**Background**

Builders of small automation equipment need a compact AC servo motor with an absolute encoder to drive axes through a clamp coupling. Our components division will make it on its own lines and sell it beside an existing drive. Price matters, but so do life and repeatability: this is a middle-range product.

**Goals**

- Rated output 100 W: 0.318 N m at 3,000 rpm. Peak torque 0.95 N m, top speed 5,000 rpm.
- 18-bit absolute position within a turn, with turns counted while the drive is off.
- Shaft loads of 68 N across, 20 mm from the mounting face, and 54 N along the shaft in either direction, for 10,000 h at rated speed.
- Mass no more than 0.55 kg. Body no longer than 110 mm behind the mounting face.
- The power connector can be replaced from outside, and the encoder electronics reached without drawing the rotor.

**Constraints**

- Flange 40 mm square; pilot 30 h7, 2.5 mm high; two 4.5 mm holes on a 46 mm circle for M4 screws fitted from the motor side.
- Plain shaft, 8 h6, projecting 25 mm.
- Nothing outside the flange's square except on one side, where connectors may project 15 mm.
- The drive gives 200 V class three-phase PWM, 1.25 A continuous and 3.75 A peak, 5 V and BiSS-C for the encoder, and a battery supply in its cable. It stops the motor; no holding brake is needed.
- Continuous duty in 40 °C air on a 200 x 200 x 6 mm aluminium plate.
- IP67 except at the shaft opening, which the driven machine seals.
- 20,000 motors a year.
- The maker has winding, electronics assembly, machining, grinding, presswork, moulding, casting, powder pressing and painting, with outside suppliers for heat treatment, plating, extrusions, fasteners, magnets and standard parts.

**Design reasoning**

**What reaches the shaft**

Rated output is 0.318 N m x 314 rad/s = 100 W. Peak torque is three times that, at three times the current, so the iron must not saturate early.

The bearing centres are 60 mm apart and the side load acts 24 mm beyond the front one. The front bearing carries 68 x 84/60 = 95 N and the rear one 68 x 24/60 = 27 N, plus the thrust. The shaft is weakest at its 7.8 mm neck, 17.7 mm from the load: 68 x 17.7 / 46.6 mm³ = 26 MPa. Even doubled for the notch at its 0.4 mm root, that is far below the 250 MPa or so that C45 endures in rotating bending; peak torque adds 10 MPa of shear.

**Four corners, two jobs**

The square has four corners. The mounting screws need two, so two long M3 tie screws take the others and clamp a front bracket, a frame and a rear bracket together. The frame's mounting corners are cut back 7.8 mm for 35 mm of length, so that the M4 heads can be reached.

A one-piece cast pot would save a joint. With 1° of draft over 57 mm its wall would taper by 1 mm a side, and the frame's flat walls are only 2 mm thick round the stator. An extrusion has no draft and is bored straight. In steel the frame would weigh about 145 g more and bring the motor to about 0.6 kg, so it is 6063-T6.

The frame is bored in one chucking for the stator and both spigots, because the rotor runs with only 0.3 mm of clearance.

**Copper in a 1 mm slot mouth**

The stator has twelve teeth with one coil each, facing eight magnet poles. In a one-piece core, a winding needle would have to pass slot mouths 1.0 mm wide and keep a lane open behind them: 1.0 x 5.2 mm out of a 22.8 mm² slot. The core is therefore divided into twelve segments, wound separately and then closed into a ring.

Each coil has 57 nested turns of 0.335 mm wire, giving 57 x 0.088 = 5.0 mm² of copper in an 11.4 mm² half slot. Four coils in series use 4 x 5.2 m of wire, or 4.1 ohm a phase. At about 100 °C this becomes 5.4 ohm, and the loss is 3 x 1.25² x 5.4 = 25 W. Current density is 1.25/0.088 = 14 A/mm², which is high. Epoxy therefore fills the frame round the windings, and the frame is shrunk on the core with 0.05 mm of interference, so that heat reaches the mounting plate.

At 0.27 N m/A, 1.25 A gives 0.34 N m. At 17 V per 1,000 rpm, 5,000 rpm generates 85 V, under half the drive's 200 V, which leaves room for the winding's own drop.

Moulded nylon insulators cover the tooth ends and PET film lines the slots. An etched ring joins the coils into three phases.

**A rotor that enters from behind**

Sixteen NdFeB magnets lie in two rows on sintered steel cores. With twelve slots and eight poles, cogging repeats every 15°, so the rows are offset by 7.5°. The magnets measure 19.2 mm across their crowns, and a 0.1 mm glass wrap backs up their adhesive. Brass rings at the ends are drilled for balance.

The front bearing is a 6800, 19 mm outside, so it passes the 20 mm stator bore already pressed on the shaft. A 6000 would carry more, but at 26 mm outside it could not pass that bore with a rotor that enters from behind. The 6800 is enough: its preload spring's 26 N raises the 95 N to an equivalent load of about 98 N, and at a rating of 1.38 kN, (1380/98)³ million turns at 3,000 rpm is about 15,500 h. Its 10 mm seat also lets it slide over the finished 8 mm shaft end without touching it.

**The rear bearing locates**

The encoder works across a 0.4 mm gap, so the fixed bearing belongs beside it. If the front one located, tolerances and heat growth over 60 mm would enter that gap.

The rear bearing is a 626 with C3 clearance. It stands 0.2 mm proud of its pocket, so a spring-steel retainer clamps it. The front outer ring slides against a wave washer: 43 N/mm x 0.6 mm = 26 N. Rear life at full load is estimated at 26,000 h.

**Eighteen bits from sixteen pole pairs**

A magnetic encoder tolerates grease and condensation better than an optical disc. Its code disc has tracks of 16 and 15 pole pairs, whose difference gives the absolute angle. Eighteen bits over 16 pairs asks the sensor to interpolate 14 bits in each.

The disc's aluminium hub stops on the bearing's inner ring, and a moulded PPS spacer sets the board from the rear bracket. Together they are to fix the gap without shims, but their tolerances have yet to be added up against its 0.4 mm. A drawn steel cup in the cover screens stray fields.

**Water, current and earth**

Every static body seal is squeezed by 20 %: 1 mm O-ring cord in 0.8 mm, the 1 mm cover gasket to 0.8 mm, and the 0.5 mm receptacle gaskets to 0.4 mm. Tie and cover screws stand outside the sealed space.

Soldered power leads would be cheaper, but changing the connector would then mean breaking the resin. Instead, three contacts pass through an insulating EPDM bush and plug into a socket on the wiring ring. The earth contact leads them by 1.5 mm and has its own lug on bare metal. Feedback uses nine contacts and a 75 mm pigtail, long enough to plug in with the cover held 50 mm away.

**Tooling that 20,000 a year pays for**

- Brackets: die-cast A380, with fitting faces turned afterwards.
- Cover: PBT-GF30, moulded with one side slide for the connector's pedestal.
- Core sheets, retainer and shield: presswork.
- Rotor cores: pressed, sintered and reamed.
- Shaft: turned, then ground between centres.
- Tie screws: headed and thread-rolled, since they are longer than standard M3 pan-head screws.
- Bearings, magnets, wire, connectors, O-rings and small screws: bought.

**Assembly and service**

The wound segments are closed round a mandrel and soldered to the wiring ring. The frame is warmed to 150 °C, the stator drops to its shoulder and is potted, and the power receptacle goes on.

The balanced rotor, carrying its bearings and the rear bracket, enters from behind in a fixture that resists the magnets. The wave washer, front bracket and tie screws follow, then the hub, spacer, board and cover.

For service, two cover screws open the encoder. A new board needs its commutation offset stored again.

**Check against the brief**

- Rated torque and 100 W: 0.33 to 0.34 N m estimated, before drag, which must be worked out and stay under 0.012 N m; to be tested.
- Peak torque: 0.95 to 0.97 N m estimated, before drag. There is practically no margin, and any drag takes the low end below 0.95 N m, so the stack must grow; to be tested.
- 5,000 rpm: met on voltage; balance and heating to be tested.
- 18-bit position and turn counting: to be tested, once a sensor is chosen; the model's board has none yet. The count depends on the drive's battery.
- Shaft loads for 10,000 h: met on calculated bearing life, with the front bearing the shorter-lived at about 15,500 h; the life of the grease is to be tested.
- Mass: met, 0.45 kg nominal and about 0.47 kg when the pieces are added up, of 0.55 kg.
- Length: met, 95.5 mm of 110. Connectors: met, 13 mm of 15 beyond the flange.
- Flange, pilot, holes and shaft: met as drawn, at 40 mm square, 30 h7 x 2.5 mm, two of 4.5 mm on 46 mm, and 8 h6 x 25 mm.
- Service: met. Two screws and the earth screw release the power connector; the encoder opens with the rotor in place.
- Continuous duty at 40 °C: winding estimated at 95 °C on the stated plate; to be tested. A poorer heat sink needs derating, and with no temperature sensor the drive must guard the winding.
- IP67: to be tested. Only two screws, on one diagonal, press the cover gasket, so its squeeze at the other two corners has to be worked out. At the shaft there are only a 0.3 mm gap and the bearing's own seals.
- Cost: not costed.

One further trade-off is the frame's wall behind the screw reliefs. It is 1.1 mm thick and carries the shrink fit's tension. On a rigid core an even wall would bear 0.05/36 x 69,000 = 96 MPa and this one bears more, so its peak must be calculated against a yield of about 170 MPa; it also needs a heat-cycle test.

design.py (build123d, millimetres) builds the pieces and their assembly, and ends with product, the parts list, where each made piece names the folder of its shop programs. Its other words: bodies: what moves as one, the first standing still; joins: how the copies of a body hold; joints: a tree, each at 0 in the pose drawn; flexible: thin and springy; cables: drawn only; order: each copy with the way it comes from, and how far; show: about six seconds of the product at work; in_place: wound, tied or threaded where it sits; yearly: how many are made in a year; spec: the ratings, loads, sizes and flows of such a product; drives: what moves each axis; tools: tool points with their payload. Part 1 of 2:

FILE: design.py
"""100 W AC servo motor with a 40 mm flange and an 18-bit absolute encoder, standing on its cover."""
import math

from build123d import *


def polar(r, angle):
    return r * math.cos(math.radians(angle)), r * math.sin(math.radians(angle))


def lean(height, angle):
    return height * math.tan(math.radians(angle))


# ---------------------------------------------------------------- outside
SIZE = 40
COVER_H, BAND_H, FRAME_H, FLANGE_H = 29, 4.5, 57, 5
Z_FRAME = COVER_H + BAND_H
Z_FLANGE = Z_FRAME + FRAME_H
Z_FACE = Z_FLANGE + FLANGE_H
PILOT_D, PILOT_H = 30, 2.5  # 40 mm servo flange: pilot 30 h7
PCD, MOUNT_D = 46, 4.5  # 40 mm servo flange: two M4 screws on a 46 circle
SHAFT_D, SHAFT_OUT = 8, 25  # 8 h6, for a clamp coupling
CORNER = polar(PCD / 2, 45)[0]
MOUNTS = [(CORNER, -CORNER), (-CORNER, CORNER)]  # the cover's screws are in line with these
TIES = [(-CORNER, -CORNER), (CORNER, CORNER)]
TIE_CORNER_R, MOUNT_CORNER_R = 1, 2
RELIEF_W, RELIEF_L, RELIEF_R = 7.8, 35, 4.5
FLANGE_CORNER, FLANGE_EDGE, CAST_DRAFT = 1, 0.5, 1.5
ROOT_W, ROOT_DEPTH = 1, 0.2  # relief round the pilot's root
OPENING_D, COLLAR_SINK = 10.6, 0.2
CENTRE_D, CENTRE_MOUTH, CENTRE_DEPTH = 1.6, 3.35, 3.5  # centre hole DIN 332 A1.6
LIP_H, LIP_W, TAB_W, LIP_TIE_END, LIP_MOUNT_END = 0.7, 1, 4.8, 12.5, 14.9
SEAT_D, SEAT_H = 5.8, 0.5  # boss under a tie screw's head
CHAMFER = 0.3

# ---------------------------------------------------------------- screws and dowels
M2, M3 = 2, 3
M2_CLEAR, M3_CLEAR = 2.4, 3.4
TIE_L, TIE_SHANK_D, TIE_THREAD_L, COVER_SCREW_L = 66.5, 2.7, 10, 30
LOCK_OD, LOCK_ID, LOCK_T = 5.6, 3.1, 1  # spring washer DIN 7980 under a cover screw
EARTH_WASHER_OD, EARTH_WASHER_ID, EARTH_WASHER_T = 4.4, 2.1, 0.5  # spring washer DIN 127
ENCODER_SCREW_L, RETAINER_SCREW_L, POWER_SCREW_L, EARTH_SCREW_L, SET_SCREW_L = 16, 5, 8, 4, 4
TAPPING_D, TAPPING_L, TAPPING_PILOT, TAPPING_DEPTH = 2.2, 6.5, 1.8, 5
DOWEL_D, DOWEL_L, DOWEL_IN_BRACKET, DOWEL_AT = 2, 5, 2.5, (-12, -17)
DOWEL_HOLE_D, DOWEL_DEPTH = 2.2, 4  # in the frame's ends: the spigot centres a bracket, the dowel only clocks it

# ---------------------------------------------------------------- stator
# With magnets and copper at 100 C: 0.34 N m at 1.25 A and 0.97 N m at 3.75 A, for 25 W of copper loss at 1.25 A.
TEETH = 12
SHEET, SHEETS = 0.35, 100  # electrical steel M270-35A, sold with its insulating coat
STACK = SHEET * SHEETS  # the die gauges the strip and stacks to this height within half a sheet
Z_STACK = 47
STATOR_D, STATOR_BORE, BOND_GAP = 36, 20, 0.02
SHRINK = 0.05  # the frame goes on at 150 C; 0.02 is left at 100 C, which holds 40 N m
TOOTH_W, SHOE_W, SHOE_X, YOKE_X, SLOT_R = 2.8, 4.2, 10.8, 16, 0.3
TONGUE_R, TONGUE_AT = 0.35, 17.2
BACK_NOTCH_W, PEG_X, PEG_D, PEG_L = 1.1, 17.1, 1, 1.5  # a notch in the yoke's back, clear of the tooth's flux, takes the insulators' pegs and the key
KEY_D, KEY_L, KEY_R, Z_KEY = 1, 4, 17.6, 48.5  # spring pin ISO 8752 through the frame's wall, which clocks the stator
LINER_T, LINER_LAP, LINER_PLAY = 0.13, 2, 0.01  # the liner laps this far over each insulator, and over itself
CHEEK_H, CHEEK_T, CHEEK_R, SADDLE_R = 4.8, 0.8, 17.5, 0.5
INNER_CHEEK_W, OUTER_CHEEK_W, TOWER_W, SHELF_H = 4.8, 6.8, 2.4, 2.2  # the rear insulator's pins stand on a shelf each side of its tower
WINDOW_OUT, SADDLE_W = YOKE_X - LINER_T, TOOTH_W + 2 * LINER_T
WIRE_D, WIRE_PITCH = 0.335, 0.38  # across the copper and across its enamel
LAYER_TURNS = (13, 12, 13, 11, 8)  # 57 nested turns: 17 V per 1,000 rpm, 0.27 N m/A hot, 4.1 ohm a phase cold
LAYER_STEP = polar(WIRE_PITCH, 60)[1]
COIL_SIDE, COIL_END = WIRE_PITCH + (len(LAYER_TURNS) - 1) * LAYER_STEP, len(LAYER_TURNS) * WIRE_PITCH
TERMINAL_D, TERMINAL_L, TERMINAL_PRESS, TERMINAL_X, TERMINAL_FOOT = 0.5, 6, 0.03, 16.55, 0.8
WRAP_R, END_TAIL_H = (TERMINAL_D + WIRE_D) / 2, 4
TERMINALS = [(TERMINAL_X, way * ((SADDLE_W + WIRE_PITCH) / 2 + WRAP_R)) for way in (1, -1)]  # a coil's start and end
RESIN_ID, RESIN_CAP_T = 20.4, 1.2  # cast in the frame round a mandrel, to this depth over the wiring ring
RING_ID, RING_OD, RING_T, TERMINAL_HOLE_D, SOCKET_HOLE_D = 20.6, 35, 1.6, 0.7, 0.8  # wiring ring
Z_RING = Z_STACK - CHEEK_H - RING_T

# ---------------------------------------------------------------- rotor
POLES, SKEW, ROW_L = 8, 7.5, 19  # two rows of magnets, offset against cogging
CORE_AF, CORE_BORE, CORE_PRESS = 15.2, 10, 0.015  # bore H6, pressed on with retaining compound: 170 MPa round it at most, and 9 N m of grip without the compound
MAGNET_W, MAGNET_T, MAGNET_EDGE, WRAP_T = 6.1, 2, 0.8, 0.1
BALANCE_D, BALANCE_T = 18, 2.5
Z_ROWS = [Z_STACK + STACK / 2 - ROW_L, Z_STACK + STACK / 2]
Z_BALANCE = [Z_ROWS[0] - BALANCE_T, Z_ROWS[1] + ROW_L]
FRONT_BORE, FRONT_OD, FRONT_W, FRONT_RING, FRONT_BALLS = 10, 19, 5, 12.9, 10  # bearing 6800
REAR_BORE, REAR_OD, REAR_W, REAR_RING, REAR_BALLS = 6, 19, 6, 10.2, 6  # bearing 626 with C3 clearance: 26,000 h at the rated shaft loads
BEARING_PRESS, BEARING_SLIDE, RING_GAP, BALL_SHARE = 0.002, 0.01, 0.2, 0.6  # inner rings are pressed on, outer rings slide in
Z_FRONT_BEARING, Z_REAR_BEARING = 89, 28.5
WAVE_OD, WAVE_ID, WAVE_T, WAVE_ROOM, WAVE_PRELOAD, WAVES = 18.6, 15.4, 0.25, 1, 0.6, 3  # 43 N/mm
COLLAR_D, SHOULDER_D, SEAT_LEAD, UNDERCUT_W, UNDERCUT = 12, 9, 1.5, 1, 0.2
TAIL_D, TAIL_PRESS, TAIL_FLAT, FLAT_L, Z_TAIL = 5, 0.015, 0.5, 5, 21
TAIL_CENTRE_D, TAIL_CENTRE_MOUTH, TAIL_CENTRE_DEPTH = 1, 2.1, 2.2  # centre hole DIN 332 A1
Z_TAIL_ROOT = Z_REAR_BEARING + CHAMFER  # inside the bearing, so that the encoder's hub seats on the inner ring
SHAFT_ROOT_R, NECK, NECK_W, NECK_RAMP = 0.4, 0.1, 0.8, 0.3  # wheel relief at the output end's root

# ---------------------------------------------------------------- frame and brackets
REAR_BORE_D, EXTRUDED_BORE = 35, 34
LAND_D, LAND_L, CHAMBER_D = 35.2, 1, 37  # the stator's shoulder, and a chamber behind it that keeps the frame off the terminals
SPIGOT_L, SPIGOT_PLAY, SPIGOT_WALL = 3.2, 0.02, 1.9
CORD, GROOVE_DEPTH, GROOVE_W, GROOVE_AT = 1, 0.8, 1.4, 1  # O-rings 34 x 1 and 33 x 1
FRONT_HUB_D, FRONT_HUB_L, FRONT_WEB, CORE_DRAFT, CAST_R = 23.5, 2, 2.5, 5, 0.8
REAR_HUB_D, REAR_WEB, REAR_HOLE_D, RIB_W = 22.5, 3.5, 16, 6
SPIGOT_RELIEF = 1  # a chamfer inside the rear spigot keeps it away from the phase contacts, where bush and socket meet
RETAINER_T, RETAINER_R, EAR_R = 1, 12.2, 3
NIP = 0.2  # the bearing stands proud of its pocket, so the retainer's screws spring it onto the outer ring with 200 N or more
PAD_D, PAD_H, BOSS_D, BOSS_H = 30.6, 0.5, 22, 2  # the encoder's seat and pilot
Z_RETAINER = Z_REAR_BEARING + REAR_W
REAR_HUB_TOP = Z_RETAINER - NIP - COVER_H
RETAINER_SCREWS = [polar(RETAINER_R, a) for a in (0, 180)]

# ---------------------------------------------------------------- encoder
SPACER_H, SPACER_WALL, SPACER_PLAY, COLUMN_D, COLUMN_R, MOULD_DRAFT = 10.5, 1.8, 0.1, 5, 13.2, 0.5
ENCODER_SCREWS = [polar(COLUMN_R, a) for a in (30, 150, 270)]
BOARD_PEGS, BOARD_PEG_D, BOARD_PEG_L = [polar(12, a) for a in (0, 180)], 1.4, 1.2
BOARD_D, BOARD_T, BOARD_HOLE_D, BOARD_PEG_HOLE_D = 32, 1.6, 2.2, 1.5
Z_SPACER = COVER_H - PAD_H - SPACER_H
Z_BOARD = Z_SPACER - BOARD_T
SENSOR_H, SENSOR_GAP = 1, 0.4
DISC_D, DISC_BORE, DISC_T, DISC_SINK = 19, 5, 1, 0.6  # 16 and 15 pole pairs
Z_DISC = Z_SPACER + SENSOR_H + SENSOR_GAP
HUB_FLANGE_D, HUB_FLANGE_T, HUB_D, Z_SET_SCREW = 20.6, 2, 12, 24
NOSE_D, NOSE_L = 9, 1  # the hub stops on the bearing's inner ring, which sets the sensor's gap
Z_HUB = Z_DISC + DISC_T - DISC_SINK
SHIELD_D, SHIELD_H, SHIELD_T, SHIELD_R, SHIELD_NOTCH = 34.5, 22, 0.5, 2.5, 1.6
SHIELD_PEG_AT, SHIELD_PEG_D, SHIELD_PEG_H, SHIELD_HOLE_D = (0, -11), 1.8, 0.8, 2
WAYS, WAY_PITCH, HEADER, HEADER_Y = 9, 1, (11, 4.3, 2.9), 9  # JST SH
PLUG, PLUG_IN, PLUG_GRIP_H, PLUG_PINCH = (10, 5, 2), 3, 2.8, 0.04

# ---------------------------------------------------------------- cover
COVER_W, COVER_EDGE_R = 39.7, 0.4
NOTCH_AT, NOTCH_L, RECESS_AT, RECESS_DEPTH = 13.2, 4.8, 13, 3.8
COVER_WALL, WELL_WALL, POST_WALL, RIM_W, INSIDE_R, FLOOR_R = 2, 1.6, 1.7, 1, 0.8, 0.5
GASKET_T, GASKET_ROOM, GASKET_BORE, GASKET_PLAY = 1, 0.8, BOARD_D + 1, 0.1  # it passes over the board
SKIRT_T, SKIRT_L = 0.8, 1.5  # the gasket's skirt fits inside the cover's wall and keeps it on its ledge
GATE_D, GATE_SINK = 6, 0.4  # keeps the sprue's mark off the floor
Z_LEDGE = COVER_H - GASKET_ROOM

# ---------------------------------------------------------------- receptacles, on the far face
SEAL_T, SEAL_ROOM, STOP_D = 0.5, 0.4, 3.4  # a collar round each screw limits the gasket's squeeze
PLUG_THREAD_L, PLUG_SEAL_AT, PLUG_SEAL_H, PLUG_SEAL_T = 3, 0.8, 1.2, 0.6  # a cable's plug is held by two M2 screws and seals on a ring round the shroud
Z_POWER, HOOD, HOOD_ROOM, POWER_SHROUD, POWER_SCREW_X = 43.5, (31, 18.6, 4.4), (19.8, 15, 2.6), (15, 6.5, 5), 12.5
Z_LEADS, POWER_PIN_D, PIN_PITCH, PIN_OUT, EARTH_FIRST = 38.5, 1, 3, 3, 1.5  # the earth contact makes first and breaks last
WINDOW_X, WINDOW, POWER_TAP_DEPTH = PIN_PITCH / 2, (10, 3.2), 4.6  # the phase contacts' way through the frame
PHASE_PINS_X, EARTH_PIN_X = [WINDOW_X + k * PIN_PITCH for k in (1, 0, -1)], WINDOW_X - 2 * PIN_PITCH  # U, V, W; earth
POWER_PLUG_SCREWS = [(way * POWER_SCREW_X, Z_LEADS - Z_POWER) for way in (-1, 1)]
SOCKET, SOCKET_Y, BARREL_D, BARREL_END, SOCKET_TAIL_D, SOCKET_TAIL_IN = (9, 4, 3.4), 10.6, 1.6, 0.3, 0.6, 0.9  # the phase contacts plug into it
BUSH_HOLE_D, BUSH_RIM, BUSH_RIM_T = 1.3, 0.4, 0.8
EARTH_X, Z_EARTH, LUG_ANGLE, EARTH_LOOP_X, Z_EARTH_LOOP = 7.5, 48.5, 40, -6.4, 43.3
LUG_D, LUG_HOLE_D, LUG_T, LUG_L, LUG_BARREL = 4.2, 2.2, 0.5, 6, (2.5, 1.8, 1.6)
Z_FEEDBACK, FEEDBACK_FLANGE, FEEDBACK_GASKET, PEDESTAL_Y, PORT = 11, (24, 14.4, 3.6), (24, 10), 24, (12.5, 6)
FEEDBACK_GRIP, FEEDBACK_SHROUD, FEEDBACK_TAIL, FEEDBACK_SCREW_X, HEAD_POCKET_D = 1.6, (13, 8, 5), (11.5, 5, 2.5), 9.2, 4.6
FEEDBACK_PLUG_SCREWS = [(way * FEEDBACK_SCREW_X, way * 4.7) for way in (-1, 1)]
SIGNAL_PIN_D, SIGNAL_PIN_L, SIGNAL_PIN_IN, SHROUD_WALL = 0.6, 11, 3.5, 0.9
SIGNAL_PINS = [((k - WAYS // 2) * WAY_PITCH, 1 if k % 2 else -1) for k in range(WAYS)]
LOOP_R, LOOP_Y, LOOP_LOW = 2, -11, 3.3  # the pigtail is 75 long and lies folded in the cover
LABEL, LABEL_R, LABEL_T, Z_LABEL = (22, 30), 1, 0.1, 71


# ================================================================ sketches
def section(points, radii=()):
    """A half section (r, z) to revolve; radii: (point, radius) for its rounded corners."""
    with BuildSketch(Plane.XZ) as s:
        with BuildLine():
            Polyline(*points, close=True)
        make_face()
        for point, radius in radii:
            fillet(s.vertices().sort_by_distance((*point, 0))[0], radius)
    return s.sketch


def body_outline(width, z=0):
    with BuildSketch(Plane.XY.offset(z)) as s:
        Rectangle(width, width)
        fillet([v for v in s.vertices() if v.X * v.Y > 0], TIE_CORNER_R)
        fillet([v for v in s.vertices() if min(abs(v.X), abs(v.Y)) > width / 2 - 0.01], MOUNT_CORNER_R)
    return s.sketch


def corner_pockets(corners, inner, radius, z, outer=SIZE):
    """A square in each of the corners, from inner to outer, rounded where it points at the axis."""
    with BuildSketch(Plane.XY.offset(z)) as s:
        for x, y in corners:
            sx, sy = math.copysign(1, x), math.copysign(1, y)
            with Locations((sx * (inner + outer) / 2, sy * (inner + outer) / 2)):
                Rectangle(outer - inner, outer - inner)
            fillet(s.vertices().sort_by_distance((sx * inner, sy * inner, 0))[0], radius)
    return s.sketch


def room_outline(grow, z=0):
    """The encoder's room in the cover, between the four corner posts, grown outward."""
    half, post = COVER_W / 2 - COVER_WALL + grow, NOTCH_AT - POST_WALL + grow
    with BuildSketch(Plane.XY.offset(z)) as s:
        Rectangle(2 * half, 2 * half)
        with GridLocations(2 * post + SIZE, 2 * post + SIZE, 2, 2):
            RectangleRounded(SIZE, SIZE, CORNER - post, mode=Mode.SUBTRACT)
        fillet([v for v in s.vertices() if max(abs(v.X), abs(v.Y)) > half - 0.01], max(INSIDE_R + grow / 2, CHAMFER))
    return s.sketch


def lip_outlines(width, play, z):
    """Two strips along each side of the cover joint, with the cover's tab between them."""
    with BuildSketch(Plane.XY.offset(z)) as s:
        for side in range(4):
            ends = (LIP_TIE_END, LIP_MOUNT_END) if side % 2 == 0 else (LIP_MOUNT_END, LIP_TIE_END)
            for way, end in zip((-1, 1), ends):
                with Locations(Rotation(0, 0, 90 * side) * Pos(way * (end + TAB_W / 2) / 2, -COVER_W / 2 + LIP_W / 2)):
                    RectangleRounded(end - TAB_W / 2 - 2 * play, width, CHAMFER)
    return s.sketch


def lamination_outline():
    half, outer, bore = 180 / TEETH, (STATOR_D + SHRINK) / 2, STATOR_BORE / 2
    tooth, shoe, yoke = TOOTH_W / 2, SHOE_W / 2, lean(YOKE_X, half)
    tip = math.sqrt(bore**2 - shoe**2)
    with BuildSketch() as s:
        with BuildLine():
            ThreePointArc((tip, shoe), (bore, 0), (tip, -shoe))
            ThreePointArc(polar(outer, half), (outer, 0), polar(outer, -half))
            for y in (1, -1):
                Polyline((tip, y * shoe), (SHOE_X, y * shoe), (SHOE_X, y * tooth), (YOKE_X, y * tooth), (YOKE_X, y * yoke), polar(outer, y * half))
        make_face()
        fillet([v for v in s.vertices() if abs(abs(v.Y) - tooth) < 0.01], SLOT_R)
        fillet([v for v in s.vertices() if abs(abs(v.Y) - shoe) < 0.01], SLOT_R / 2)
        with Locations(polar(TONGUE_AT, half)):
            Circle(TONGUE_R)
        with Locations(polar(TONGUE_AT, -half)):
            Circle(TONGUE_R + BOND_GAP, mode=Mode.SUBTRACT)
        SlotCenterPoint((outer, 0), (PEG_X, 0), BACK_NOTCH_W, mode=Mode.SUBTRACT)
    return s.sketch


def coil_outline():
    """A winding seen along its tooth."""
    with BuildSketch(Plane.YZ.offset(SHOE_X)) as s:
        with Locations((0, STACK / 2)):
            RectangleRounded(SADDLE_W + 2 * COIL_SIDE, STACK + 2 * (LINER_LAP + SADDLE_R + COIL_END), SADDLE_R + COIL_END)
    return s.sketch


def spigot_flank(d, root, way):
    """The outside of a bracket's spigot with its O-ring groove, from root to tip."""
    r, bottom = (d - SPIGOT_PLAY) / 2, d / 2 - GROOVE_DEPTH
    steps = [(r, 0), (r, GROOVE_AT), (bottom, GROOVE_AT), (bottom, GROOVE_AT + GROOVE_W), (r, GROOVE_AT + GROOVE_W), (r, SPIGOT_L - CHAMFER), (r - CHAMFER, SPIGOT_L)]
    return [(x, root + way * z) for x, z in steps]


def far_face(y, z=0):
    """A sketch plane on the far side: its x is the motor's -x, its y is up, and it looks outward."""
    return Plane((0, y, z), x_dir=(-1, 0, 0), z_dir=(0, 1, 0))


# ================================================================ housing
def flange_plate(top):
    with BuildPart() as p:
        with BuildSketch() as s:
            Rectangle(SIZE, SIZE)
            chamfer(s.vertices(), FLANGE_CORNER)
        extrude(amount=FLANGE_H - FLANGE_EDGE, taper=CAST_DRAFT)
        extrude(p.faces().sort_by(Axis.Z)[-1], amount=top - FLANGE_H + FLANGE_EDGE, taper=45)
    return p.part


def front_recess():
    """The cored ring between the front bracket's hub and spigot, which clears the end turns."""
    inner, outer, floor = FRONT_HUB_D / 2, STATOR_D / 2 - SPIGOT_WALL, FLANGE_H - FRONT_WEB
    slant = lean(floor + FRONT_HUB_L, CORE_DRAFT)
    corners = [(inner + slant, floor), (outer - slant, floor)]
    mouth = [(outer + lean(SPIGOT_L, CORE_DRAFT), -FRONT_HUB_L - SPIGOT_L), (inner - lean(SPIGOT_L, CORE_DRAFT), -FRONT_HUB_L - SPIGOT_L)]
    return section(corners + mouth, [(c, CAST_R) for c in corners])


PILOT_TOP = FLANGE_H + PILOT_H
POCKET_TOP = Z_FRONT_BEARING + FRONT_W + WAVE_ROOM - Z_FLANGE
PILOT_FLANK = [(PILOT_D / 2 - CHAMFER, PILOT_TOP), (PILOT_D / 2, PILOT_TOP - CHAMFER), (PILOT_D / 2, FLANGE_H - ROOT_DEPTH), (PILOT_D / 2 + ROOT_W / 2, FLANGE_H - ROOT_DEPTH), (PILOT_D / 2 + ROOT_W, FLANGE_H)]
FRONT_POCKET = [((FRONT_OD + BEARING_SLIDE) / 2 + CHAMFER, -FRONT_HUB_L), ((FRONT_OD + BEARING_SLIDE) / 2, CHAMFER - FRONT_HUB_L), ((FRONT_OD + BEARING_SLIDE) / 2, POCKET_TOP),
                (OPENING_D / 2, POCKET_TOP), (OPENING_D / 2, PILOT_TOP - CHAMFER), (OPENING_D / 2 + CHAMFER, PILOT_TOP)]


def make_front_bracket():
    """Die casting with a turned face and pilot. Origin: the face that bears on the frame."""
    with BuildPart() as p:
        add(flange_plate(FLANGE_H - ROOT_DEPTH))
        add(flange_plate(FLANGE_H))
        revolve(section([(0, PILOT_TOP), *PILOT_FLANK[:3], (0, FLANGE_H - ROOT_DEPTH)]), Axis.Z)
        revolve(section([*PILOT_FLANK[2:], (PILOT_D / 2, FLANGE_H)]), Axis.Z, mode=Mode.SUBTRACT)
        mid = (FRONT_HUB_D + STATOR_D) / 4
        revolve(section([(0, 0), *spigot_flank(STATOR_D, 0, -1), (mid, -SPIGOT_L), (mid, -FRONT_HUB_L), (0, -FRONT_HUB_L)]), Axis.Z)
        revolve(front_recess(), Axis.Z, mode=Mode.SUBTRACT)
        revolve(section([(0, -FRONT_HUB_L), *FRONT_POCKET, (0, PILOT_TOP)]), Axis.Z, mode=Mode.SUBTRACT)
        with Locations(Plane.XY.offset(FLANGE_H)):
            with Locations(*MOUNTS):
                CounterSinkHole(MOUNT_D / 2, MOUNT_D / 2 + 0.1, FLANGE_H, 90)
            with Locations(*TIES):
                CounterSinkHole(M3 / 2, M3_CLEAR / 2, FLANGE_H, 90)
        with Locations(DOWEL_AT):
            Hole(DOWEL_D / 2, DOWEL_IN_BRACKET)
    return p.part


Z_RESIN = Z_RING - RESIN_CAP_T
CHAMBER = [(LAND_D / 2, Z_STACK), (LAND_D / 2, Z_STACK - LAND_L), (CHAMBER_D / 2, Z_STACK - LAND_L), (CHAMBER_D / 2, Z_RESIN)]
FRAME_BORE = [(STATOR_D / 2 + CHAMFER, FRAME_H), (STATOR_D / 2, FRAME_H - 2 * CHAMFER), (STATOR_D / 2, Z_STACK - Z_FRAME), *[(r, z - Z_FRAME) for r, z in CHAMBER],
              (REAR_BORE_D / 2, Z_RESIN - Z_FRAME), (REAR_BORE_D / 2, 2 * CHAMFER), (REAR_BORE_D / 2 + CHAMFER, 0)]


def make_frame():
    """Extrusion, bored for the stator. Origin: its rear face."""
    with BuildPart() as p:
        extrude(body_outline(SIZE), amount=FRAME_H)
        revolve(section([(0, FRAME_H), *FRAME_BORE, (0, 0)]), Axis.Z, mode=Mode.SUBTRACT)
        extrude(corner_pockets(MOUNTS, SIZE / 2 - RELIEF_W, RELIEF_R, FRAME_H), amount=-RELIEF_L, mode=Mode.SUBTRACT)
        with Locations(*TIES):
            Hole(M3_CLEAR / 2)
        with Locations((*DOWEL_AT, 0), (*DOWEL_AT, FRAME_H)):
            Hole(DOWEL_HOLE_D / 2, DOWEL_DEPTH)
        with BuildSketch(far_face(SIZE / 2, -Z_FRAME)):
            with Locations((-WINDOW_X, Z_LEADS)):
                SlotOverall(*WINDOW)
            with Locations((-EARTH_X, Z_EARTH)):
                Circle(M2 / 2)
            with Locations((0, Z_KEY)):
                Circle(KEY_D / 2)
        extrude(amount=-SIZE / 4, mode=Mode.SUBTRACT)
        with Locations(far_face(SIZE / 2, Z_POWER - Z_FRAME)):
            with GridLocations(2 * POWER_SCREW_X, 0, 2, 1):
                Hole(M2 / 2, POWER_TAP_DEPTH)
    return p.part


def rear_band(top):
    """The rear bracket's outside as cast, with its lips and the seats of the tie screws."""
    with BuildPart() as p:
        extrude(body_outline(SIZE + 2 * lean(top - BAND_H, CAST_DRAFT), top), amount=-top, taper=CAST_DRAFT)
        extrude(lip_outlines(LIP_W, GASKET_PLAY, 0), amount=-LIP_H, taper=CORE_DRAFT)
        with BuildSketch():
            with Locations(*TIES):
                Circle(SEAT_D / 2)
        extrude(amount=-SEAT_H, taper=CORE_DRAFT)
    return p.part


def rear_recess(stock=0):
    """The cored ring between the rear bracket's hub and spigot, crossed by the rib that the retainer is screwed to."""
    inner, outer, height = REAR_HUB_D / 2, REAR_BORE_D / 2 - SPIGOT_WALL, 2 * SPIGOT_L
    slant, rim = lean(height, CORE_DRAFT), lean(BAND_H + SPIGOT_L - REAR_WEB, CORE_DRAFT)
    corners = [(inner, REAR_WEB), (outer - rim, REAR_WEB)]
    with BuildPart() as p:
        revolve(section([*corners, (outer - rim + slant, REAR_WEB + height), (inner - slant, REAR_WEB + height)], [(c, CAST_R) for c in corners]), Axis.Z)
        with BuildSketch(Plane.XY.offset(REAR_WEB)):
            Rectangle(SIZE, RIB_W)
        extrude(amount=REAR_HUB_TOP + stock - REAR_WEB, taper=CORE_DRAFT, mode=Mode.SUBTRACT)
    return p.part


REAR_FLOOR = Z_REAR_BEARING - COVER_H
REAR_SEAT_R = (REAR_OD + BEARING_SLIDE) / 2
REAR_POCKET = [(REAR_SEAT_R + CHAMFER, REAR_HUB_TOP), (REAR_SEAT_R, REAR_HUB_TOP - CHAMFER), (REAR_SEAT_R, REAR_FLOOR), (REAR_HOLE_D / 2, REAR_FLOOR), (REAR_HOLE_D / 2, -BOSS_H)]
SPIGOT_MOUTH = [(REAR_BORE_D / 2 - SPIGOT_WALL + way * SPIGOT_RELIEF, BAND_H + SPIGOT_L + (way - 1) * SPIGOT_RELIEF) for way in (1, -1)]
ENCODER_SEAT = [(BOSS_D / 2 - CHAMFER, -BOSS_H), (BOSS_D / 2, CHAMFER - BOSS_H), (BOSS_D / 2, -PAD_H), (PAD_D / 2, -PAD_H), (PAD_D / 2 + PAD_H / 2, 0)]


def make_rear_bracket():
    """Die casting that holds the locating bearing and the encoder. Origin: the face toward the cover."""
    with BuildPart() as p:
        add(rear_band(BAND_H))
        mid = (REAR_HUB_D + REAR_BORE_D) / 4
        revolve(section([(0, BAND_H), *spigot_flank(REAR_BORE_D, BAND_H, 1), (mid, BAND_H + SPIGOT_L), (mid, REAR_HUB_TOP), (0, REAR_HUB_TOP)]), Axis.Z)
        add(rear_recess(), mode=Mode.SUBTRACT)
        revolve(section([*SPIGOT_MOUTH, (SPIGOT_MOUTH[1][0], BAND_H + SPIGOT_L)]), Axis.Z, mode=Mode.SUBTRACT)
        revolve(section([(0, -BOSS_H), *ENCODER_SEAT, (0, 0)]), Axis.Z)
        revolve(section([(0, REAR_HUB_TOP), *REAR_POCKET, (0, -BOSS_H)]), Axis.Z, mode=Mode.SUBTRACT)
        with Locations(*TIES):
            Hole(M3_CLEAR / 2)
        with Locations(*MOUNTS):
            Hole(M3 / 2)
        with Locations(*RETAINER_SCREWS, *ENCODER_SCREWS):
            Hole(M2 / 2)
        with Locations((*DOWEL_AT, BAND_H)):
            Hole(DOWEL_D / 2, DOWEL_IN_BRACKET)
    return p.part


def make_bearing_retainer():
    with BuildPart() as p:
        with BuildSketch() as s:
            Circle(REAR_HUB_D / 2)
            SlotCenterToCenter(2 * RETAINER_R, 2 * EAR_R)
            fillet([v for v in s.vertices() if abs(v.X) < REAR_HUB_D / 2 - 0.01], RETAINER_T)
            Circle(REAR_HOLE_D / 2, mode=Mode.SUBTRACT)
            with Locations(*RETAINER_SCREWS):
                Circle(M2_CLEAR / 2, mode=Mode.SUBTRACT)
        extrude(amount=RETAINER_T)
    return p.part


def cover_skin():
    """The cover's outside, with the recesses of its two screws."""
    with BuildPart() as p:
        extrude(body_outline(COVER_W, COVER_H), amount=-COVER_H, taper=MOULD_DRAFT)
        chamfer(p.edges().group_by(Axis.Z)[0], COVER_EDGE_R)
        extrude(corner_pockets(MOUNTS, RECESS_AT - lean(RECESS_DEPTH, CAST_DRAFT), CORNER - RECESS_AT, 0), amount=RECESS_DEPTH, taper=CAST_DRAFT, mode=Mode.SUBTRACT)
        with BuildSketch():
            Circle(GATE_D / 2)
        extrude(amount=GATE_SINK, taper=45, mode=Mode.SUBTRACT)
    return p.part


def cover_port():
    """The pigtail's way through the cover's wall, and the pilot holes of the receptacle's screws."""
    with BuildPart() as p:
        with BuildSketch(far_face(PEDESTAL_Y, Z_FEEDBACK)):
            SlotOverall(*PORT)
        extrude(amount=SHIELD_D / 2 - PEDESTAL_Y, taper=MOULD_DRAFT)
        with BuildSketch(far_face(PEDESTAL_Y, Z_FEEDBACK)):
            with GridLocations(2 * FEEDBACK_SCREW_X, 0, 2, 1):
                Circle(TAPPING_PILOT / 2)
        extrude(amount=-TAPPING_DEPTH, taper=MOULD_DRAFT)
    return p.part


def make_encoder_cover():
    """Moulded cup with a well in each corner and a ledge for its gasket. Origin: its outer floor."""
    well = COVER_W / 2 - WELL_WALL
    with BuildPart() as p:
        add(cover_skin())
        with BuildSketch(far_face(PEDESTAL_Y, Z_FEEDBACK)):
            SlotOverall(PORT[0] + 2 * POST_WALL, PORT[1] + 2 * POST_WALL)
            SlotCenterToCenter(2 * FEEDBACK_SCREW_X, COLUMN_D)
        extrude(amount=COVER_W / 2 - COVER_WALL / 2 - PEDESTAL_Y, taper=-CAST_DRAFT)
        extrude(room_outline(0, Z_LEDGE), amount=COVER_WALL - Z_LEDGE, taper=MOULD_DRAFT, mode=Mode.SUBTRACT)
        fillet(p.edges().filter_by_position(Axis.Z, COVER_WALL - 0.01, COVER_WALL + 0.01), FLOOR_R)
        extrude(room_outline(RIM_W, Z_LEDGE), amount=GASKET_ROOM, mode=Mode.SUBTRACT)
        extrude(lip_outlines(LIP_W + 2 * CHAMFER + GASKET_PLAY, 0, Z_LEDGE), amount=GASKET_ROOM, mode=Mode.SUBTRACT)
        for corners, floor in ((TIES, COVER_WALL), (MOUNTS, RECESS_DEPTH + COVER_WALL)):
            extrude(corner_pockets(corners, NOTCH_AT, CORNER - NOTCH_AT, COVER_H, well), amount=floor - COVER_H, taper=MOULD_DRAFT, mode=Mode.SUBTRACT)
        extrude(corner_pockets(TIES, NOTCH_AT, CORNER - NOTCH_AT, COVER_H), amount=-NOTCH_L, taper=MOULD_DRAFT, mode=Mode.SUBTRACT)
        with Locations(*[(x, y, RECESS_DEPTH) for x, y in MOUNTS]):
            Hole(M3_CLEAR / 2, COVER_WALL)
        with BuildSketch(Plane.XY.offset(COVER_WALL)):
            with Locations(SHIELD_PEG_AT):
                Circle(SHIELD_PEG_D / 2)
        extrude(amount=SHIELD_PEG_H, taper=CORE_DRAFT)  # clocks the shield
        add(cover_port(), mode=Mode.SUBTRACT)
    return p.part


def make_cover_gasket():
    with BuildPart() as p:
        extrude(room_outline(RIM_W - GASKET_PLAY), amount=GASKET_T)
        extrude(room_outline(0), amount=-SKIRT_L)
        extrude(room_outline(-SKIRT_T), amount=-SKIRT_L, mode=Mode.SUBTRACT)
        Hole(GASKET_BORE / 2)
    return p.part


def make_rating_label():
    with BuildPart() as p:
        with BuildSketch():
            RectangleRounded(*LABEL, LABEL_R)
        extrude(amount=LABEL_T)
    return p.part


# ================================================================ stator: each piece lies on a tooth that points along +x, round the motor's axis
def make_stator_lamination():
    with BuildPart() as p:
        extrude(lamination_outline(), amount=SHEET)
    return p.part


def insulator(outer_h):
    """A saddle as wide as the tooth between two cheeks, pegged into the stack's end at z = 0. The liners lap over all three."""
    with BuildPart() as p:
        with BuildSketch(Plane.YZ.offset(SHOE_X - LINER_T)) as s:
            Rectangle(TOOTH_W, LINER_LAP + SADDLE_R, align=(Align.CENTER, Align.MIN))
            fillet(s.vertices().group_by(Axis.Y)[-1], SADDLE_R)
        extrude(amount=YOKE_X - SHOE_X + 2 * LINER_T)
        with BuildSketch():
            with Locations((SHOE_X, 0)):
                Rectangle(CHEEK_T, INNER_CHEEK_W, align=(Align.MAX, Align.CENTER))
        extrude(amount=CHEEK_H, taper=MOULD_DRAFT)
        extrude(outer_cheek(OUTER_CHEEK_W), amount=outer_h, taper=MOULD_DRAFT)
        with BuildSketch():
            with Locations((PEG_X, 0)):
                Circle(PEG_D / 2)
            Circle(CHEEK_R, mode=Mode.INTERSECT)
        extrude(amount=-PEG_L)
    return p.part


def outer_cheek(width, z=0, inset=0):
    with BuildSketch(Plane.XY.offset(z)) as s:
        with Locations((YOKE_X + inset, 0)):
            Rectangle(CHEEK_R, width, align=(Align.MIN, Align.CENTER))
        Circle(CHEEK_R - inset, mode=Mode.INTERSECT)
    return s.sketch


def make_front_insulator():
    return insulator(CHEEK_H)


def make_rear_insulator():  # it holds the coil's two terminal pins, and the wiring ring rests on its tower
    with BuildPart() as p:
        add(insulator(SHELF_H))
        extrude(outer_cheek(TOWER_W, SHELF_H, lean(SHELF_H, MOULD_DRAFT)), amount=CHEEK_H - SHELF_H, taper=MOULD_DRAFT)
        with Locations(*[(x, y, SHELF_H) for x, y in TERMINALS]):
            Hole((TERMINAL_D - TERMINAL_PRESS) / 2, SHELF_H - TERMINAL_FOOT)
    return p.part


def make_terminal_pin():  # pointed, to find its hole in the wiring ring
    with BuildPart() as p:
        Cylinder(TERMINAL_D / 2, TERMINAL_L, align=(Align.CENTER, Align.CENTER, Align.MIN))
        chamfer(p.edges().filter_by(GeomType.CIRCLE), CHAMFER / 2)
    return p.part


def liner_line():
    """The liner's middle line: a long flap from the shoe, the channel round shoe, tooth and yoke, and a short flap that laps over the long one."""
    half = 180 / TEETH
    inner, outer, tooth = SHOE_X + LINER_T / 2, YOKE_X - LINER_T / 2, (TOOTH_W + LINER_T) / 2
    short, long = outer - LINER_LAP - SLOT_R, outer - SLOT_R

    def slot_middle(x, under=0):
        return x, lean(x, half) - (LINER_T / 2 + LINER_PLAY + under) / polar(1, half)[0]

    under = (LINER_T + LINER_PLAY) * (long - inner) / (short - inner)
    return [slot_middle(long, under), slot_middle(inner), (inner, tooth), (outer, tooth), slot_middle(outer), slot_middle(short)]


def make_slot_liner():  # its flaps are folded over the coil after winding, and part it from the next phase; made and drawn shut
    with BuildPart() as p:
        with BuildSketch(Plane.XY.offset(-LINER_LAP)):
            with BuildLine():
                FilletPolyline(*liner_line(), radius=SLOT_R - LINER_T / 2)
            trace(line_width=LINER_T)
        extrude(amount=STACK + 2 * LINER_LAP)
    return p.part


def coil_legs():
    """Where the wire runs along the stack, up and down by turns, each with the radius of the bend before it. Each layer nests in the one below."""
    legs = []
    for layer, turns in enumerate(LAYER_TURNS):
        y, bend = (SADDLE_W + WIRE_PITCH) / 2 + layer * LAYER_STEP, SADDLE_R + (layer + 0.5) * WIRE_PITCH
        row = [WINDOW_OUT - (k + (1 if layer % 2 else 0.5)) * WIRE_PITCH for k in range(turns)]
        legs += [(Vector(x, side * y), bend) for x in (row[::-1] if layer % 2 else row) for side in (1, -1)]
    return legs


def end_turn(a, b, radius, way):
    """The wire's way over a saddle, from the end of one leg to the start of the next."""
    rise, across = Vector(0, 0, way * radius), (b - a).normalized() * radius
    with BuildLine(mode=Mode.PRIVATE) as turn:
        TangentArc(a, a + rise + across, tangent=rise)
        Line(a + rise + across, b + rise - across)
        TangentArc(b + rise - across, b, tangent=across)
    return turn.edges()


def coil_tail(leg, terminal):
    """From the rear end of a leg out to its pin and round it."""
    to = Vector(terminal) - Vector(leg.X, leg.Y)
    way = to.normalized().rotate(Axis.Z, -math.degrees(math.asin(WRAP_R / to.length)))
    left, down = way.rotate(Axis.Z, 90) * WRAP_R, Vector(0, 0, -SADDLE_R)
    centre = leg + down + to
    with BuildLine(mode=Mode.PRIVATE) as tail:
        TangentArc(leg, leg + down + way * SADDLE_R, tangent=down)
        Line(leg + down + way * SADDLE_R, centre - left)
        ThreePointArc(centre - left, centre + left, centre - way * WRAP_R)
    return tail.edges()


def make_coil():
    legs, front, rear = coil_legs(), Vector(0, 0, STACK + LINER_LAP), Vector(0, 0, -LINER_LAP)
    first, last = legs[0][0] + rear, legs[-1][0] + Vector(0, 0, SADDLE_R - END_TAIL_H)
    edges = [*coil_tail(first, TERMINALS[0]), *coil_tail(last, TERMINALS[1]), Edge.make_line(legs[-1][0] + front, last)]
    for k, ((a, _), (b, bend)) in enumerate(zip(legs, legs[1:])):
        end, way = (rear, -1) if k % 2 else (front, 1)
        edges += [Edge.make_line(a + rear, a + front), *end_turn(a + end, b + end, bend, way)]
    wire = Wire(edges)
    with BuildPart() as p:
        with BuildSketch(Plane(wire @ 0, z_dir=wire % 0)):
            Circle(WIRE_D / 2)
        sweep(path=wire, clean=False)
    return p.part


def make_potting():
    """Resin cast in the frame under vacuum: round both sets of end turns, over the wiring ring, and in the mouth of each slot."""
    bore, front = RESIN_ID / 2, STACK + CHEEK_H
    with BuildPart() as p:
        revolve(section([(bore, 0), *[(r, z - Z_STACK) for r, z in CHAMBER], (bore, Z_RESIN - Z_STACK)]), Axis.Z)
        revolve(section([(bore, STACK), (STATOR_D / 2, STACK), (STATOR_D / 2, front), (bore, front)]), Axis.Z)
        with BuildSketch(Plane.XY.offset(-LINER_LAP)):
            RegularPolygon(YOKE_X, TEETH, major_radius=False, rotation=180 / TEETH)
            RegularPolygon(SHOE_X, TEETH, major_radius=False, rotation=180 / TEETH, mode=Mode.SUBTRACT)
        extrude(amount=STACK + 2 * LINER_LAP, mode=Mode.SUBTRACT)
        with BuildSketch():
            RegularPolygon(SHOE_X, TEETH, major_radius=False, rotation=180 / TEETH)
            Circle(bore, mode=Mode.SUBTRACT)
            with PolarLocations(SHOE_X, TEETH):
                Rectangle(TOOTH_W, SHOE_W, mode=Mode.SUBTRACT)
        extrude(amount=STACK)
        with PolarLocations(0, TEETH):
            for inside in wound_pole():
                add(inside, mode=Mode.SUBTRACT)
        with Locations((0, 0, Z_RING - Z_STACK)):
            add(ring(RING_OD, RING_ID, RING_T), mode=Mode.SUBTRACT)
        with Locations((WINDOW_X, SOCKET_Y, Z_RING - Z_STACK)):
            Box(*SOCKET, align=(Align.CENTER, Align.MIN, Align.MAX), mode=Mode.SUBTRACT)
        with BuildSketch(far_face(SOCKET_Y + SOCKET[1], Z_LEADS - Z_STACK)):
            with Locations((-WINDOW_X, 0)):
                SlotOverall(*WINDOW)
        extrude(amount=BUSH_L, mode=Mode.SUBTRACT)
    return p.part


def wound_pole():
    """What one tooth's coil, tails, pins and insulators take up of the resin."""
    with BuildPart() as winding:
        extrude(coil_outline(), amount=YOKE_X - SHOE_X)
        with BuildSketch(Plane.XY.offset(-SHELF_H)):
            with Locations(*TERMINALS):
                Circle(TERMINAL_D + WIRE_PITCH)
            last = coil_legs()[-1][0]
            with Locations((last.X - WIRE_PITCH, last.Y - WIRE_PITCH)):
                Rectangle(TERMINAL_X - last.X + WIRE_PITCH, 3 * WIRE_PITCH, align=Align.MIN)
        extrude(amount=SHELF_H - END_TAIL_H - WIRE_PITCH / 2)
        with BuildSketch(Plane.XY.offset(-TERMINAL_FOOT)):
            with Locations(*TERMINALS):
                Circle(TERMINAL_D / 2)
        extrude(amount=-TERMINAL_L)
    return winding.part, Pos(0, 0, STACK) * make_front_insulator(), Rot(180, 0, 0) * make_rear_insulator()


SOCKET_TAILS = [(x, SOCKET_Y + SOCKET_TAIL_IN) for x in PHASE_PINS_X]
BUSH_L = SIZE / 2 - SOCKET_Y - SOCKET[1]


def make_wiring_ring():
    with BuildPart() as p:
        add(ring(RING_OD, RING_ID, RING_T))
        with PolarLocations(0, TEETH), Locations(*TERMINALS):
            Hole(TERMINAL_HOLE_D / 2)
        with Locations(*SOCKET_TAILS):
            Hole(SOCKET_HOLE_D / 2)
    return p.part


def socket_contact(bored):
    """A barrel along +y, on a tail that goes up through the wiring ring. Origin: where the tail meets the ring."""
    drop, mouth = Z_RING - Z_LEADS, SOCKET[1] - SOCKET_TAIL_IN - BARREL_END
    with BuildPart() as p:
        with BuildSketch(far_face(mouth, -drop)):
            Circle(BARREL_D / 2)
        extrude(amount=2 * BARREL_END - SOCKET[1])
        with BuildSketch(Plane.XY.offset(-drop)):
            Circle(SOCKET_TAIL_D / 2)
        extrude(amount=drop + RING_T)
        if bored:
            with Locations(far_face(mouth, -drop)):
                Hole(POWER_PIN_D / 2, mouth - BARREL_END)
    return p.part


def make_socket_contact():
    return socket_contact(bored=True)


def make_phase_socket():  # its three funnelled mouths face the frame's window
    with BuildPart() as p:
        with Locations((0, -SOCKET_TAIL_IN)):
            Box(*SOCKET, align=(Align.CENTER, Align.MIN, Align.MAX))
        with GridLocations(PIN_PITCH, 0, len(PHASE_PINS_X), 1):
            add(socket_contact(bored=False), mode=Mode.SUBTRACT)
            with Locations(far_face(SOCKET[1] - SOCKET_TAIL_IN, Z_LEADS - Z_RING)):
                CounterSinkHole(POWER_PIN_D / 2, BARREL_D / 2, 2 * BARREL_END, 90)
    return p.part

# ================================================================ rotor
def shaft_profile():
    """The shaft's flank as (r, z), from its tail at z = 0 to its tip."""
    tail, rear, seat, front = (TAIL_D + TAIL_PRESS) / 2, (REAR_BORE + BEARING_PRESS) / 2, (CORE_BORE + CORE_PRESS) / 2, (FRONT_BORE + BEARING_PRESS) / 2
    shoulder, lead, collar = Z_RETAINER, Z_BALANCE[0] - SEAT_LEAD, Z_BALANCE[1] + BALANCE_T
    step, tip = Z_FACE + PILOT_H - COLLAR_SINK, Z_FACE + SHAFT_OUT

    def undercut(r, z, way):
        return [(r, z - way * UNDERCUT_W), (r - UNDERCUT, z - way * UNDERCUT_W), (r - UNDERCUT, z)][::way]

    points = [(tail - CHAMFER, Z_TAIL), (tail, Z_TAIL + CHAMFER), (tail, Z_TAIL_ROOT), (rear - UNDERCUT, Z_TAIL_ROOT), (rear, Z_TAIL_ROOT + 2 * UNDERCUT),
              *undercut(rear, shoulder, 1), (SHOULDER_D / 2, shoulder), (SHOULDER_D / 2, lead), (seat - CHAMFER, lead), (seat, lead + 3 * CHAMFER),
              *undercut(seat, collar, 1), (COLLAR_D / 2, collar), (COLLAR_D / 2, Z_FRONT_BEARING), *undercut(front, Z_FRONT_BEARING, -1),
              (front, step - CHAMFER), (front - CHAMFER, step), (SHAFT_D / 2 - NECK, step), (SHAFT_D / 2 - NECK, step + NECK_W - NECK_RAMP),
              (SHAFT_D / 2, step + NECK_W), (SHAFT_D / 2, tip - CHAMFER), (SHAFT_D / 2 - CHAMFER, tip)]
    return [(r, z - Z_TAIL) for r, z in points]


def make_shaft():
    flank = shaft_profile()
    length = flank[-1][1]
    with BuildPart() as p:
        revolve(section([(0, 0), *flank, (0, length)], [(flank[-5], SHAFT_ROOT_R)]), Axis.Z)
        with Locations((0, 0, length)):
            CounterSinkHole(CENTRE_D / 2, CENTRE_MOUTH / 2, CENTRE_DEPTH, 60)
        with Locations(-Plane.XY):
            CounterSinkHole(TAIL_CENTRE_D / 2, TAIL_CENTRE_MOUTH / 2, TAIL_CENTRE_DEPTH, 60)
        with BuildSketch():
            with Locations((TAIL_D / 2 - TAIL_FLAT, 0)):
                Rectangle(TAIL_D, TAIL_D, align=(Align.MIN, Align.CENTER))
        extrude(amount=FLAT_L, mode=Mode.SUBTRACT)  # for the encoder hub's set screw
    return p.part


def make_rotor_core():
    with BuildPart() as p:
        with BuildSketch():
            RegularPolygon(CORE_AF / 2, POLES, major_radius=False, rotation=180 / POLES)
        extrude(amount=ROW_L)
        with Locations(Plane.XY.offset(ROW_L), -Plane.XY):
            CounterSinkHole(CORE_BORE / 2, CORE_BORE / 2 + CHAMFER, ROW_L / 2, 90)
    return p.part


def make_magnet():
    x, y = CORE_AF / 2, MAGNET_W / 2
    with BuildPart() as p:
        with BuildSketch():
            with BuildLine():
                Polyline((x + MAGNET_EDGE, y), (x, y), (x, -y), (x + MAGNET_EDGE, -y))
                ThreePointArc((x + MAGNET_EDGE, -y), (x + MAGNET_T, 0), (x + MAGNET_EDGE, y))
            make_face()
        extrude(amount=ROW_L)
    return p.part


def ring(outer, bore, height):
    with BuildPart() as p:
        with BuildSketch():
            Circle(outer / 2)
            Circle(bore / 2, mode=Mode.SUBTRACT)
        extrude(amount=height)
    return p.part


def make_magnet_wrap():
    return ring(CORE_AF + 2 * (MAGNET_T + WRAP_T), CORE_AF + 2 * MAGNET_T, 2 * ROW_L)


def make_balance_ring():  # drilled as needed when the rotor is balanced
    with BuildPart() as p:
        add(ring(BALANCE_D, CORE_BORE, BALANCE_T))
        chamfer(p.edges().filter_by(GeomType.CIRCLE).group_by(Axis.Z)[-1], CHAMFER)
    return p.part


def inner_ring(bore, land, outer, width):
    pitch, ball = (bore + outer) / 4, BALL_SHARE * (outer - bore) / 4
    with BuildPart() as p:
        add(ring(land, bore, width))
        with Locations((0, 0, width / 2)):
            Torus(pitch, ball + BOND_GAP, mode=Mode.SUBTRACT)
    return p.part


def outer_ring(bore, land, outer, width, balls):
    """The outer ring with its two seals and the balls, which run in the inner ring's groove."""
    pitch, ball = (bore + outer) / 4, BALL_SHARE * (outer - bore) / 4
    lip, race, r = land / 2 + RING_GAP, 2 * pitch - land / 2, outer / 2
    half = [(race, 2 * CHAMFER), (lip, 2 * CHAMFER), (lip, CHAMFER), (race, CHAMFER), (race, 0), (r - CHAMFER, 0), (r, CHAMFER)]
    with BuildPart() as p:
        revolve(section(half + [(x, width - z) for x, z in half[::-1]]), Axis.Z)
        with Locations((0, 0, width / 2)), PolarLocations(pitch, balls, 180 / balls):
            Sphere(ball)
    return p.part


def make_front_inner_ring():
    return inner_ring(FRONT_BORE, FRONT_RING, FRONT_OD, FRONT_W)


def make_front_outer_ring():
    return outer_ring(FRONT_BORE, FRONT_RING, FRONT_OD, FRONT_W, FRONT_BALLS)


def make_rear_inner_ring():
    return inner_ring(REAR_BORE, REAR_RING, REAR_OD, REAR_W)


def make_rear_outer_ring():
    return outer_ring(REAR_BORE, REAR_RING, REAR_OD, REAR_W, REAR_BALLS)


def make_wave_washer():
    rise, count = WAVE_ROOM + WAVE_PRELOAD - WAVE_T, 8 * WAVES
    with BuildPart() as p:
        for start in (0, count // 2):
            for k in range(start, start + count // 2 + 1):
                angle = 360 * k / count
                with BuildSketch(Plane.XZ.rotated((0, 0, angle))):
                    with Locations(((WAVE_OD + WAVE_ID) / 4, (WAVE_T + rise - polar(rise, WAVES * angle)[0]) / 2)):
                        Rectangle((WAVE_OD - WAVE_ID) / 2, WAVE_T)
            loft(ruled=True)
    return p.part


# ================================================================ encoder
HUB_H = Z_REAR_BEARING - Z_HUB
HUB_FLANK = [(NOSE_D / 2, HUB_H), (NOSE_D / 2, HUB_H - NOSE_L), (HUB_D / 2 - CHAMFER, HUB_H - NOSE_L), (HUB_D / 2, HUB_H - NOSE_L - CHAMFER),
             (HUB_D / 2, HUB_FLANGE_T), (HUB_FLANGE_D / 2, HUB_FLANGE_T), (HUB_FLANGE_D / 2, 0)]
HUB_RECESS = [(DISC_D / 2 + BOND_GAP, 0), (DISC_D / 2 + BOND_GAP, DISC_SINK), (TAIL_D / 2, DISC_SINK)]


def make_encoder_hub():
    with BuildPart() as p:
        revolve(section([(TAIL_D / 2, HUB_H - UNDERCUT), (TAIL_D / 2 + UNDERCUT, HUB_H), *HUB_FLANK, *HUB_RECESS]), Axis.Z)
        with BuildSketch(Plane.YZ):
            with Locations((0, Z_SET_SCREW - Z_HUB)):
                Circle(M3 / 2)
        extrude(amount=HUB_D, mode=Mode.SUBTRACT)
    return p.part


def make_code_disc():  # its tracks are written after bonding, about the hub's bore, so they run true
    return ring(DISC_D, DISC_BORE, DISC_T)


def spacer_bore():
    bore = (BOSS_D + SPACER_PLAY) / 2
    with BuildPart() as p:
        revolve(section([(0, 0), (bore + lean(SPACER_H, MOULD_DRAFT), 0), (bore, SPACER_H - CHAMFER), (bore + CHAMFER, SPACER_H), (0, SPACER_H)]), Axis.Z)
    return p.part


def make_encoder_spacer():
    bore = (BOSS_D + SPACER_PLAY) / 2
    with BuildPart() as p:
        with BuildSketch() as s:
            Circle(bore + SPACER_WALL)
            with Locations(*ENCODER_SCREWS):
                Circle(COLUMN_D / 2)
            fillet(s.vertices().filter_by(lambda v: abs(v.Y) > 0.01 and math.hypot(v.X, v.Y) < bore + SPACER_WALL + 0.01), CAST_R)
        extrude(amount=SPACER_H, taper=MOULD_DRAFT)
        add(spacer_bore(), mode=Mode.SUBTRACT)
        with BuildSketch():
            with Locations(*ENCODER_SCREWS):
                Circle(M2_CLEAR / 2)
        extrude(amount=SPACER_H, taper=MOULD_DRAFT, mode=Mode.SUBTRACT)
        with BuildSketch():
            with Locations(*BOARD_PEGS):
                Circle(BOARD_PEG_D / 2)
        extrude(amount=-BOARD_PEG_L, taper=CAST_DRAFT)
    return p.part


def make_encoder_board():
    with BuildPart() as p:
        with BuildSketch():
            Circle(BOARD_D / 2)
            with Locations(*ENCODER_SCREWS):
                Circle(BOARD_HOLE_D / 2, mode=Mode.SUBTRACT)
            with Locations(*BOARD_PEGS):
                Circle(BOARD_PEG_HOLE_D / 2, mode=Mode.SUBTRACT)
        extrude(amount=BOARD_T)
    return p.part


def shield_cup(inset, height):
    """The shield's outside (inset 0) or inside as a solid."""
    corner = (SHIELD_D / 2 - inset, inset)
    with BuildPart() as p:
        revolve(section([(0, inset), corner, (corner[0], height), (0, height)], [(corner, SHIELD_R - inset)]), Axis.Z)
    return p.part


def make_magnetic_shield():
    with BuildPart() as p:
        add(shield_cup(0, SHIELD_H))
        add(shield_cup(SHIELD_T, SHIELD_H), mode=Mode.SUBTRACT)
        with BuildSketch(Plane.YZ):
            with Locations((SHIELD_D / 2 - SHIELD_NOTCH, Z_FEEDBACK - COVER_WALL)):
                RectangleRounded(PORT[1], PORT[1], SHIELD_T, align=(Align.MIN, Align.CENTER))
        extrude(amount=SHIELD_D, both=True, mode=Mode.SUBTRACT)  # the pigtail's window
        with Locations(SHIELD_PEG_AT):
            Hole(SHIELD_HOLE_D / 2)
    return p.part


def plug_outline(y, pinch=0):
    """The signal plug's section, with its key; the header's mouth is narrower by the pinch of its friction lock."""
    with BuildSketch(Plane.XZ.offset(-y)) as s:
        Rectangle(PLUG[0] - pinch, PLUG[2])
        with Locations((PLUG[0] / 2, PLUG[2] / 2)):
            Rectangle(WAY_PITCH, WAY_PITCH, mode=Mode.SUBTRACT)
    return s.sketch


def make_encoder_header():  # its mouth is at y = 0 and faces -y
    with BuildPart() as p:
        Box(*HEADER, align=(Align.CENTER, Align.MIN, Align.CENTER))
        extrude(plug_outline(0, PLUG_PINCH), amount=-PLUG_IN, mode=Mode.SUBTRACT)
    return p.part


def make_pigtail_plug():
    with BuildPart() as p:
        extrude(plug_outline(PLUG_IN), amount=PLUG_IN)
        Box(PLUG[0], PLUG[1] - PLUG_IN, PLUG_GRIP_H, align=(Align.CENTER, Align.MAX, Align.CENTER))
    return p.part


# ================================================================ receptacles: each stands on z = 0 and is mated along z
def shroud(size, z):
    """A receptacle's keyed wall round its pins, grooved for the plug's seal."""
    width, depth, height = size
    with BuildPart() as p:
        with BuildSketch(Plane.XY.offset(z)):
            RectangleRounded(width, depth, 2 * SHROUD_WALL)
            RectangleRounded(width - 2 * SHROUD_WALL, depth - 2 * SHROUD_WALL, SHROUD_WALL, mode=Mode.SUBTRACT)
            with Locations((width / 5, depth / 2 - SHROUD_WALL)):
                Rectangle(SHROUD_WALL, 1.5 * SHROUD_WALL)
        extrude(amount=height)
        with Locations((0, 0, z + PLUG_SEAL_AT)):
            add(plug_seal(size), mode=Mode.SUBTRACT)
    return p.part


def plug_seal(size):
    """A rubber band that lies half in the shroud's groove."""
    with BuildPart() as p:
        with BuildSketch():
            for way, mode in ((1, Mode.ADD), (-1, Mode.SUBTRACT)):
                RectangleRounded(size[0] + way * PLUG_SEAL_T, size[1] + way * PLUG_SEAL_T, 2 * SHROUD_WALL + way * PLUG_SEAL_T / 2, mode=mode)
        extrude(amount=PLUG_SEAL_H)
    return p.part


def make_power_plug_seal():
    return plug_seal(POWER_SHROUD)


def make_feedback_plug_seal():
    return plug_seal(FEEDBACK_SHROUD)


def screw_stops(x):
    with BuildSketch() as s:
        with GridLocations(2 * x, 0, 2, 1):
            Circle(STOP_D / 2)
            Circle(M2_CLEAR / 2, mode=Mode.SUBTRACT)
    return s.sketch


def hood_outline(hole):
    with BuildSketch() as s:
        RectangleRounded(*HOOD[:2], 2.5)
        with GridLocations(2 * POWER_SCREW_X, 0, 2, 1):
            Circle(hole / 2, mode=Mode.SUBTRACT)
    return s.sketch


def hood_room():
    with BuildSketch() as s:
        RectangleRounded(*HOOD_ROOM[:2], 1)
    return s.sketch


def make_power_receptacle():
    with BuildPart() as p:
        extrude(hood_outline(M2_CLEAR), amount=HOOD[2])
        extrude(screw_stops(POWER_SCREW_X), amount=-SEAL_ROOM)
        chamfer(p.faces().sort_by(Axis.Z)[-1].outer_wire().edges(), CHAMFER)
        extrude(hood_room(), amount=HOOD_ROOM[2], mode=Mode.SUBTRACT)
        with Locations((0, Z_LEADS - Z_POWER)):
            add(shroud(POWER_SHROUD, HOOD[2]))
            with Locations(*[(-x, 0) for x in (*PHASE_PINS_X, EARTH_PIN_X)]):
                Hole(POWER_PIN_D / 2)
        with Locations(*[(x, y, HOOD[2]) for x, y in POWER_PLUG_SCREWS]):
            Hole(M2 / 2, PLUG_THREAD_L)  # brass nuts moulded in
    return p.part


def make_power_gasket():
    with BuildPart() as p:
        extrude(hood_outline(STOP_D), amount=SEAL_T)
        extrude(hood_room(), amount=SEAL_T, mode=Mode.SUBTRACT)
    return p.part


def make_lead_bush():  # sleeves the phase contacts through the frame, and keeps the resin out of window and socket
    with BuildPart() as p:
        with BuildSketch():
            SlotOverall(*WINDOW)
        extrude(amount=-BUSH_L)
        with BuildSketch():
            SlotOverall(*[size + 2 * BUSH_RIM for size in WINDOW])
        extrude(amount=BUSH_RIM_T)
        with GridLocations(PIN_PITCH, 0, len(PHASE_PINS_X), 1):
            Hole(BUSH_HOLE_D / 2)
    return p.part


def make_feedback_receptacle():
    width, depth, top = FEEDBACK_FLANGE
    with BuildPart() as p:
        with BuildSketch():
            RectangleRounded(width, depth, 2.5)
        extrude(amount=top)
        chamfer(p.faces().sort_by(Axis.Z)[-1].edges(), CHAMFER)
        with Locations(*[(way * FEEDBACK_SCREW_X, 0, top) for way in (-1, 1)]):
            CounterBoreHole(M2_CLEAR / 2, HEAD_POCKET_D / 2, top - FEEDBACK_GRIP)
        with Locations(*[(x, y, top) for x, y in FEEDBACK_PLUG_SCREWS]):
            Hole(M2 / 2, PLUG_THREAD_L)  # brass nuts moulded in
        extrude(screw_stops(FEEDBACK_SCREW_X), amount=-SEAL_ROOM)
        add(shroud(FEEDBACK_SHROUD, top))
        with BuildSketch():
            SlotOverall(*FEEDBACK_TAIL[:2])
        extrude(amount=-FEEDBACK_TAIL[2])
        with Locations(*SIGNAL_PINS):
            Hole(SIGNAL_PIN_D / 2)
    return p.part


def make_feedback_gasket():
    with BuildPart() as p:
        with BuildSketch():
            SlotOverall(*FEEDBACK_GASKET)
            SlotOverall(*PORT, mode=Mode.SUBTRACT)
            with GridLocations(2 * FEEDBACK_SCREW_X, 0, 2, 1):
                Circle(STOP_D / 2, mode=Mode.SUBTRACT)
        extrude(amount=SEAL_T)
    return p.part
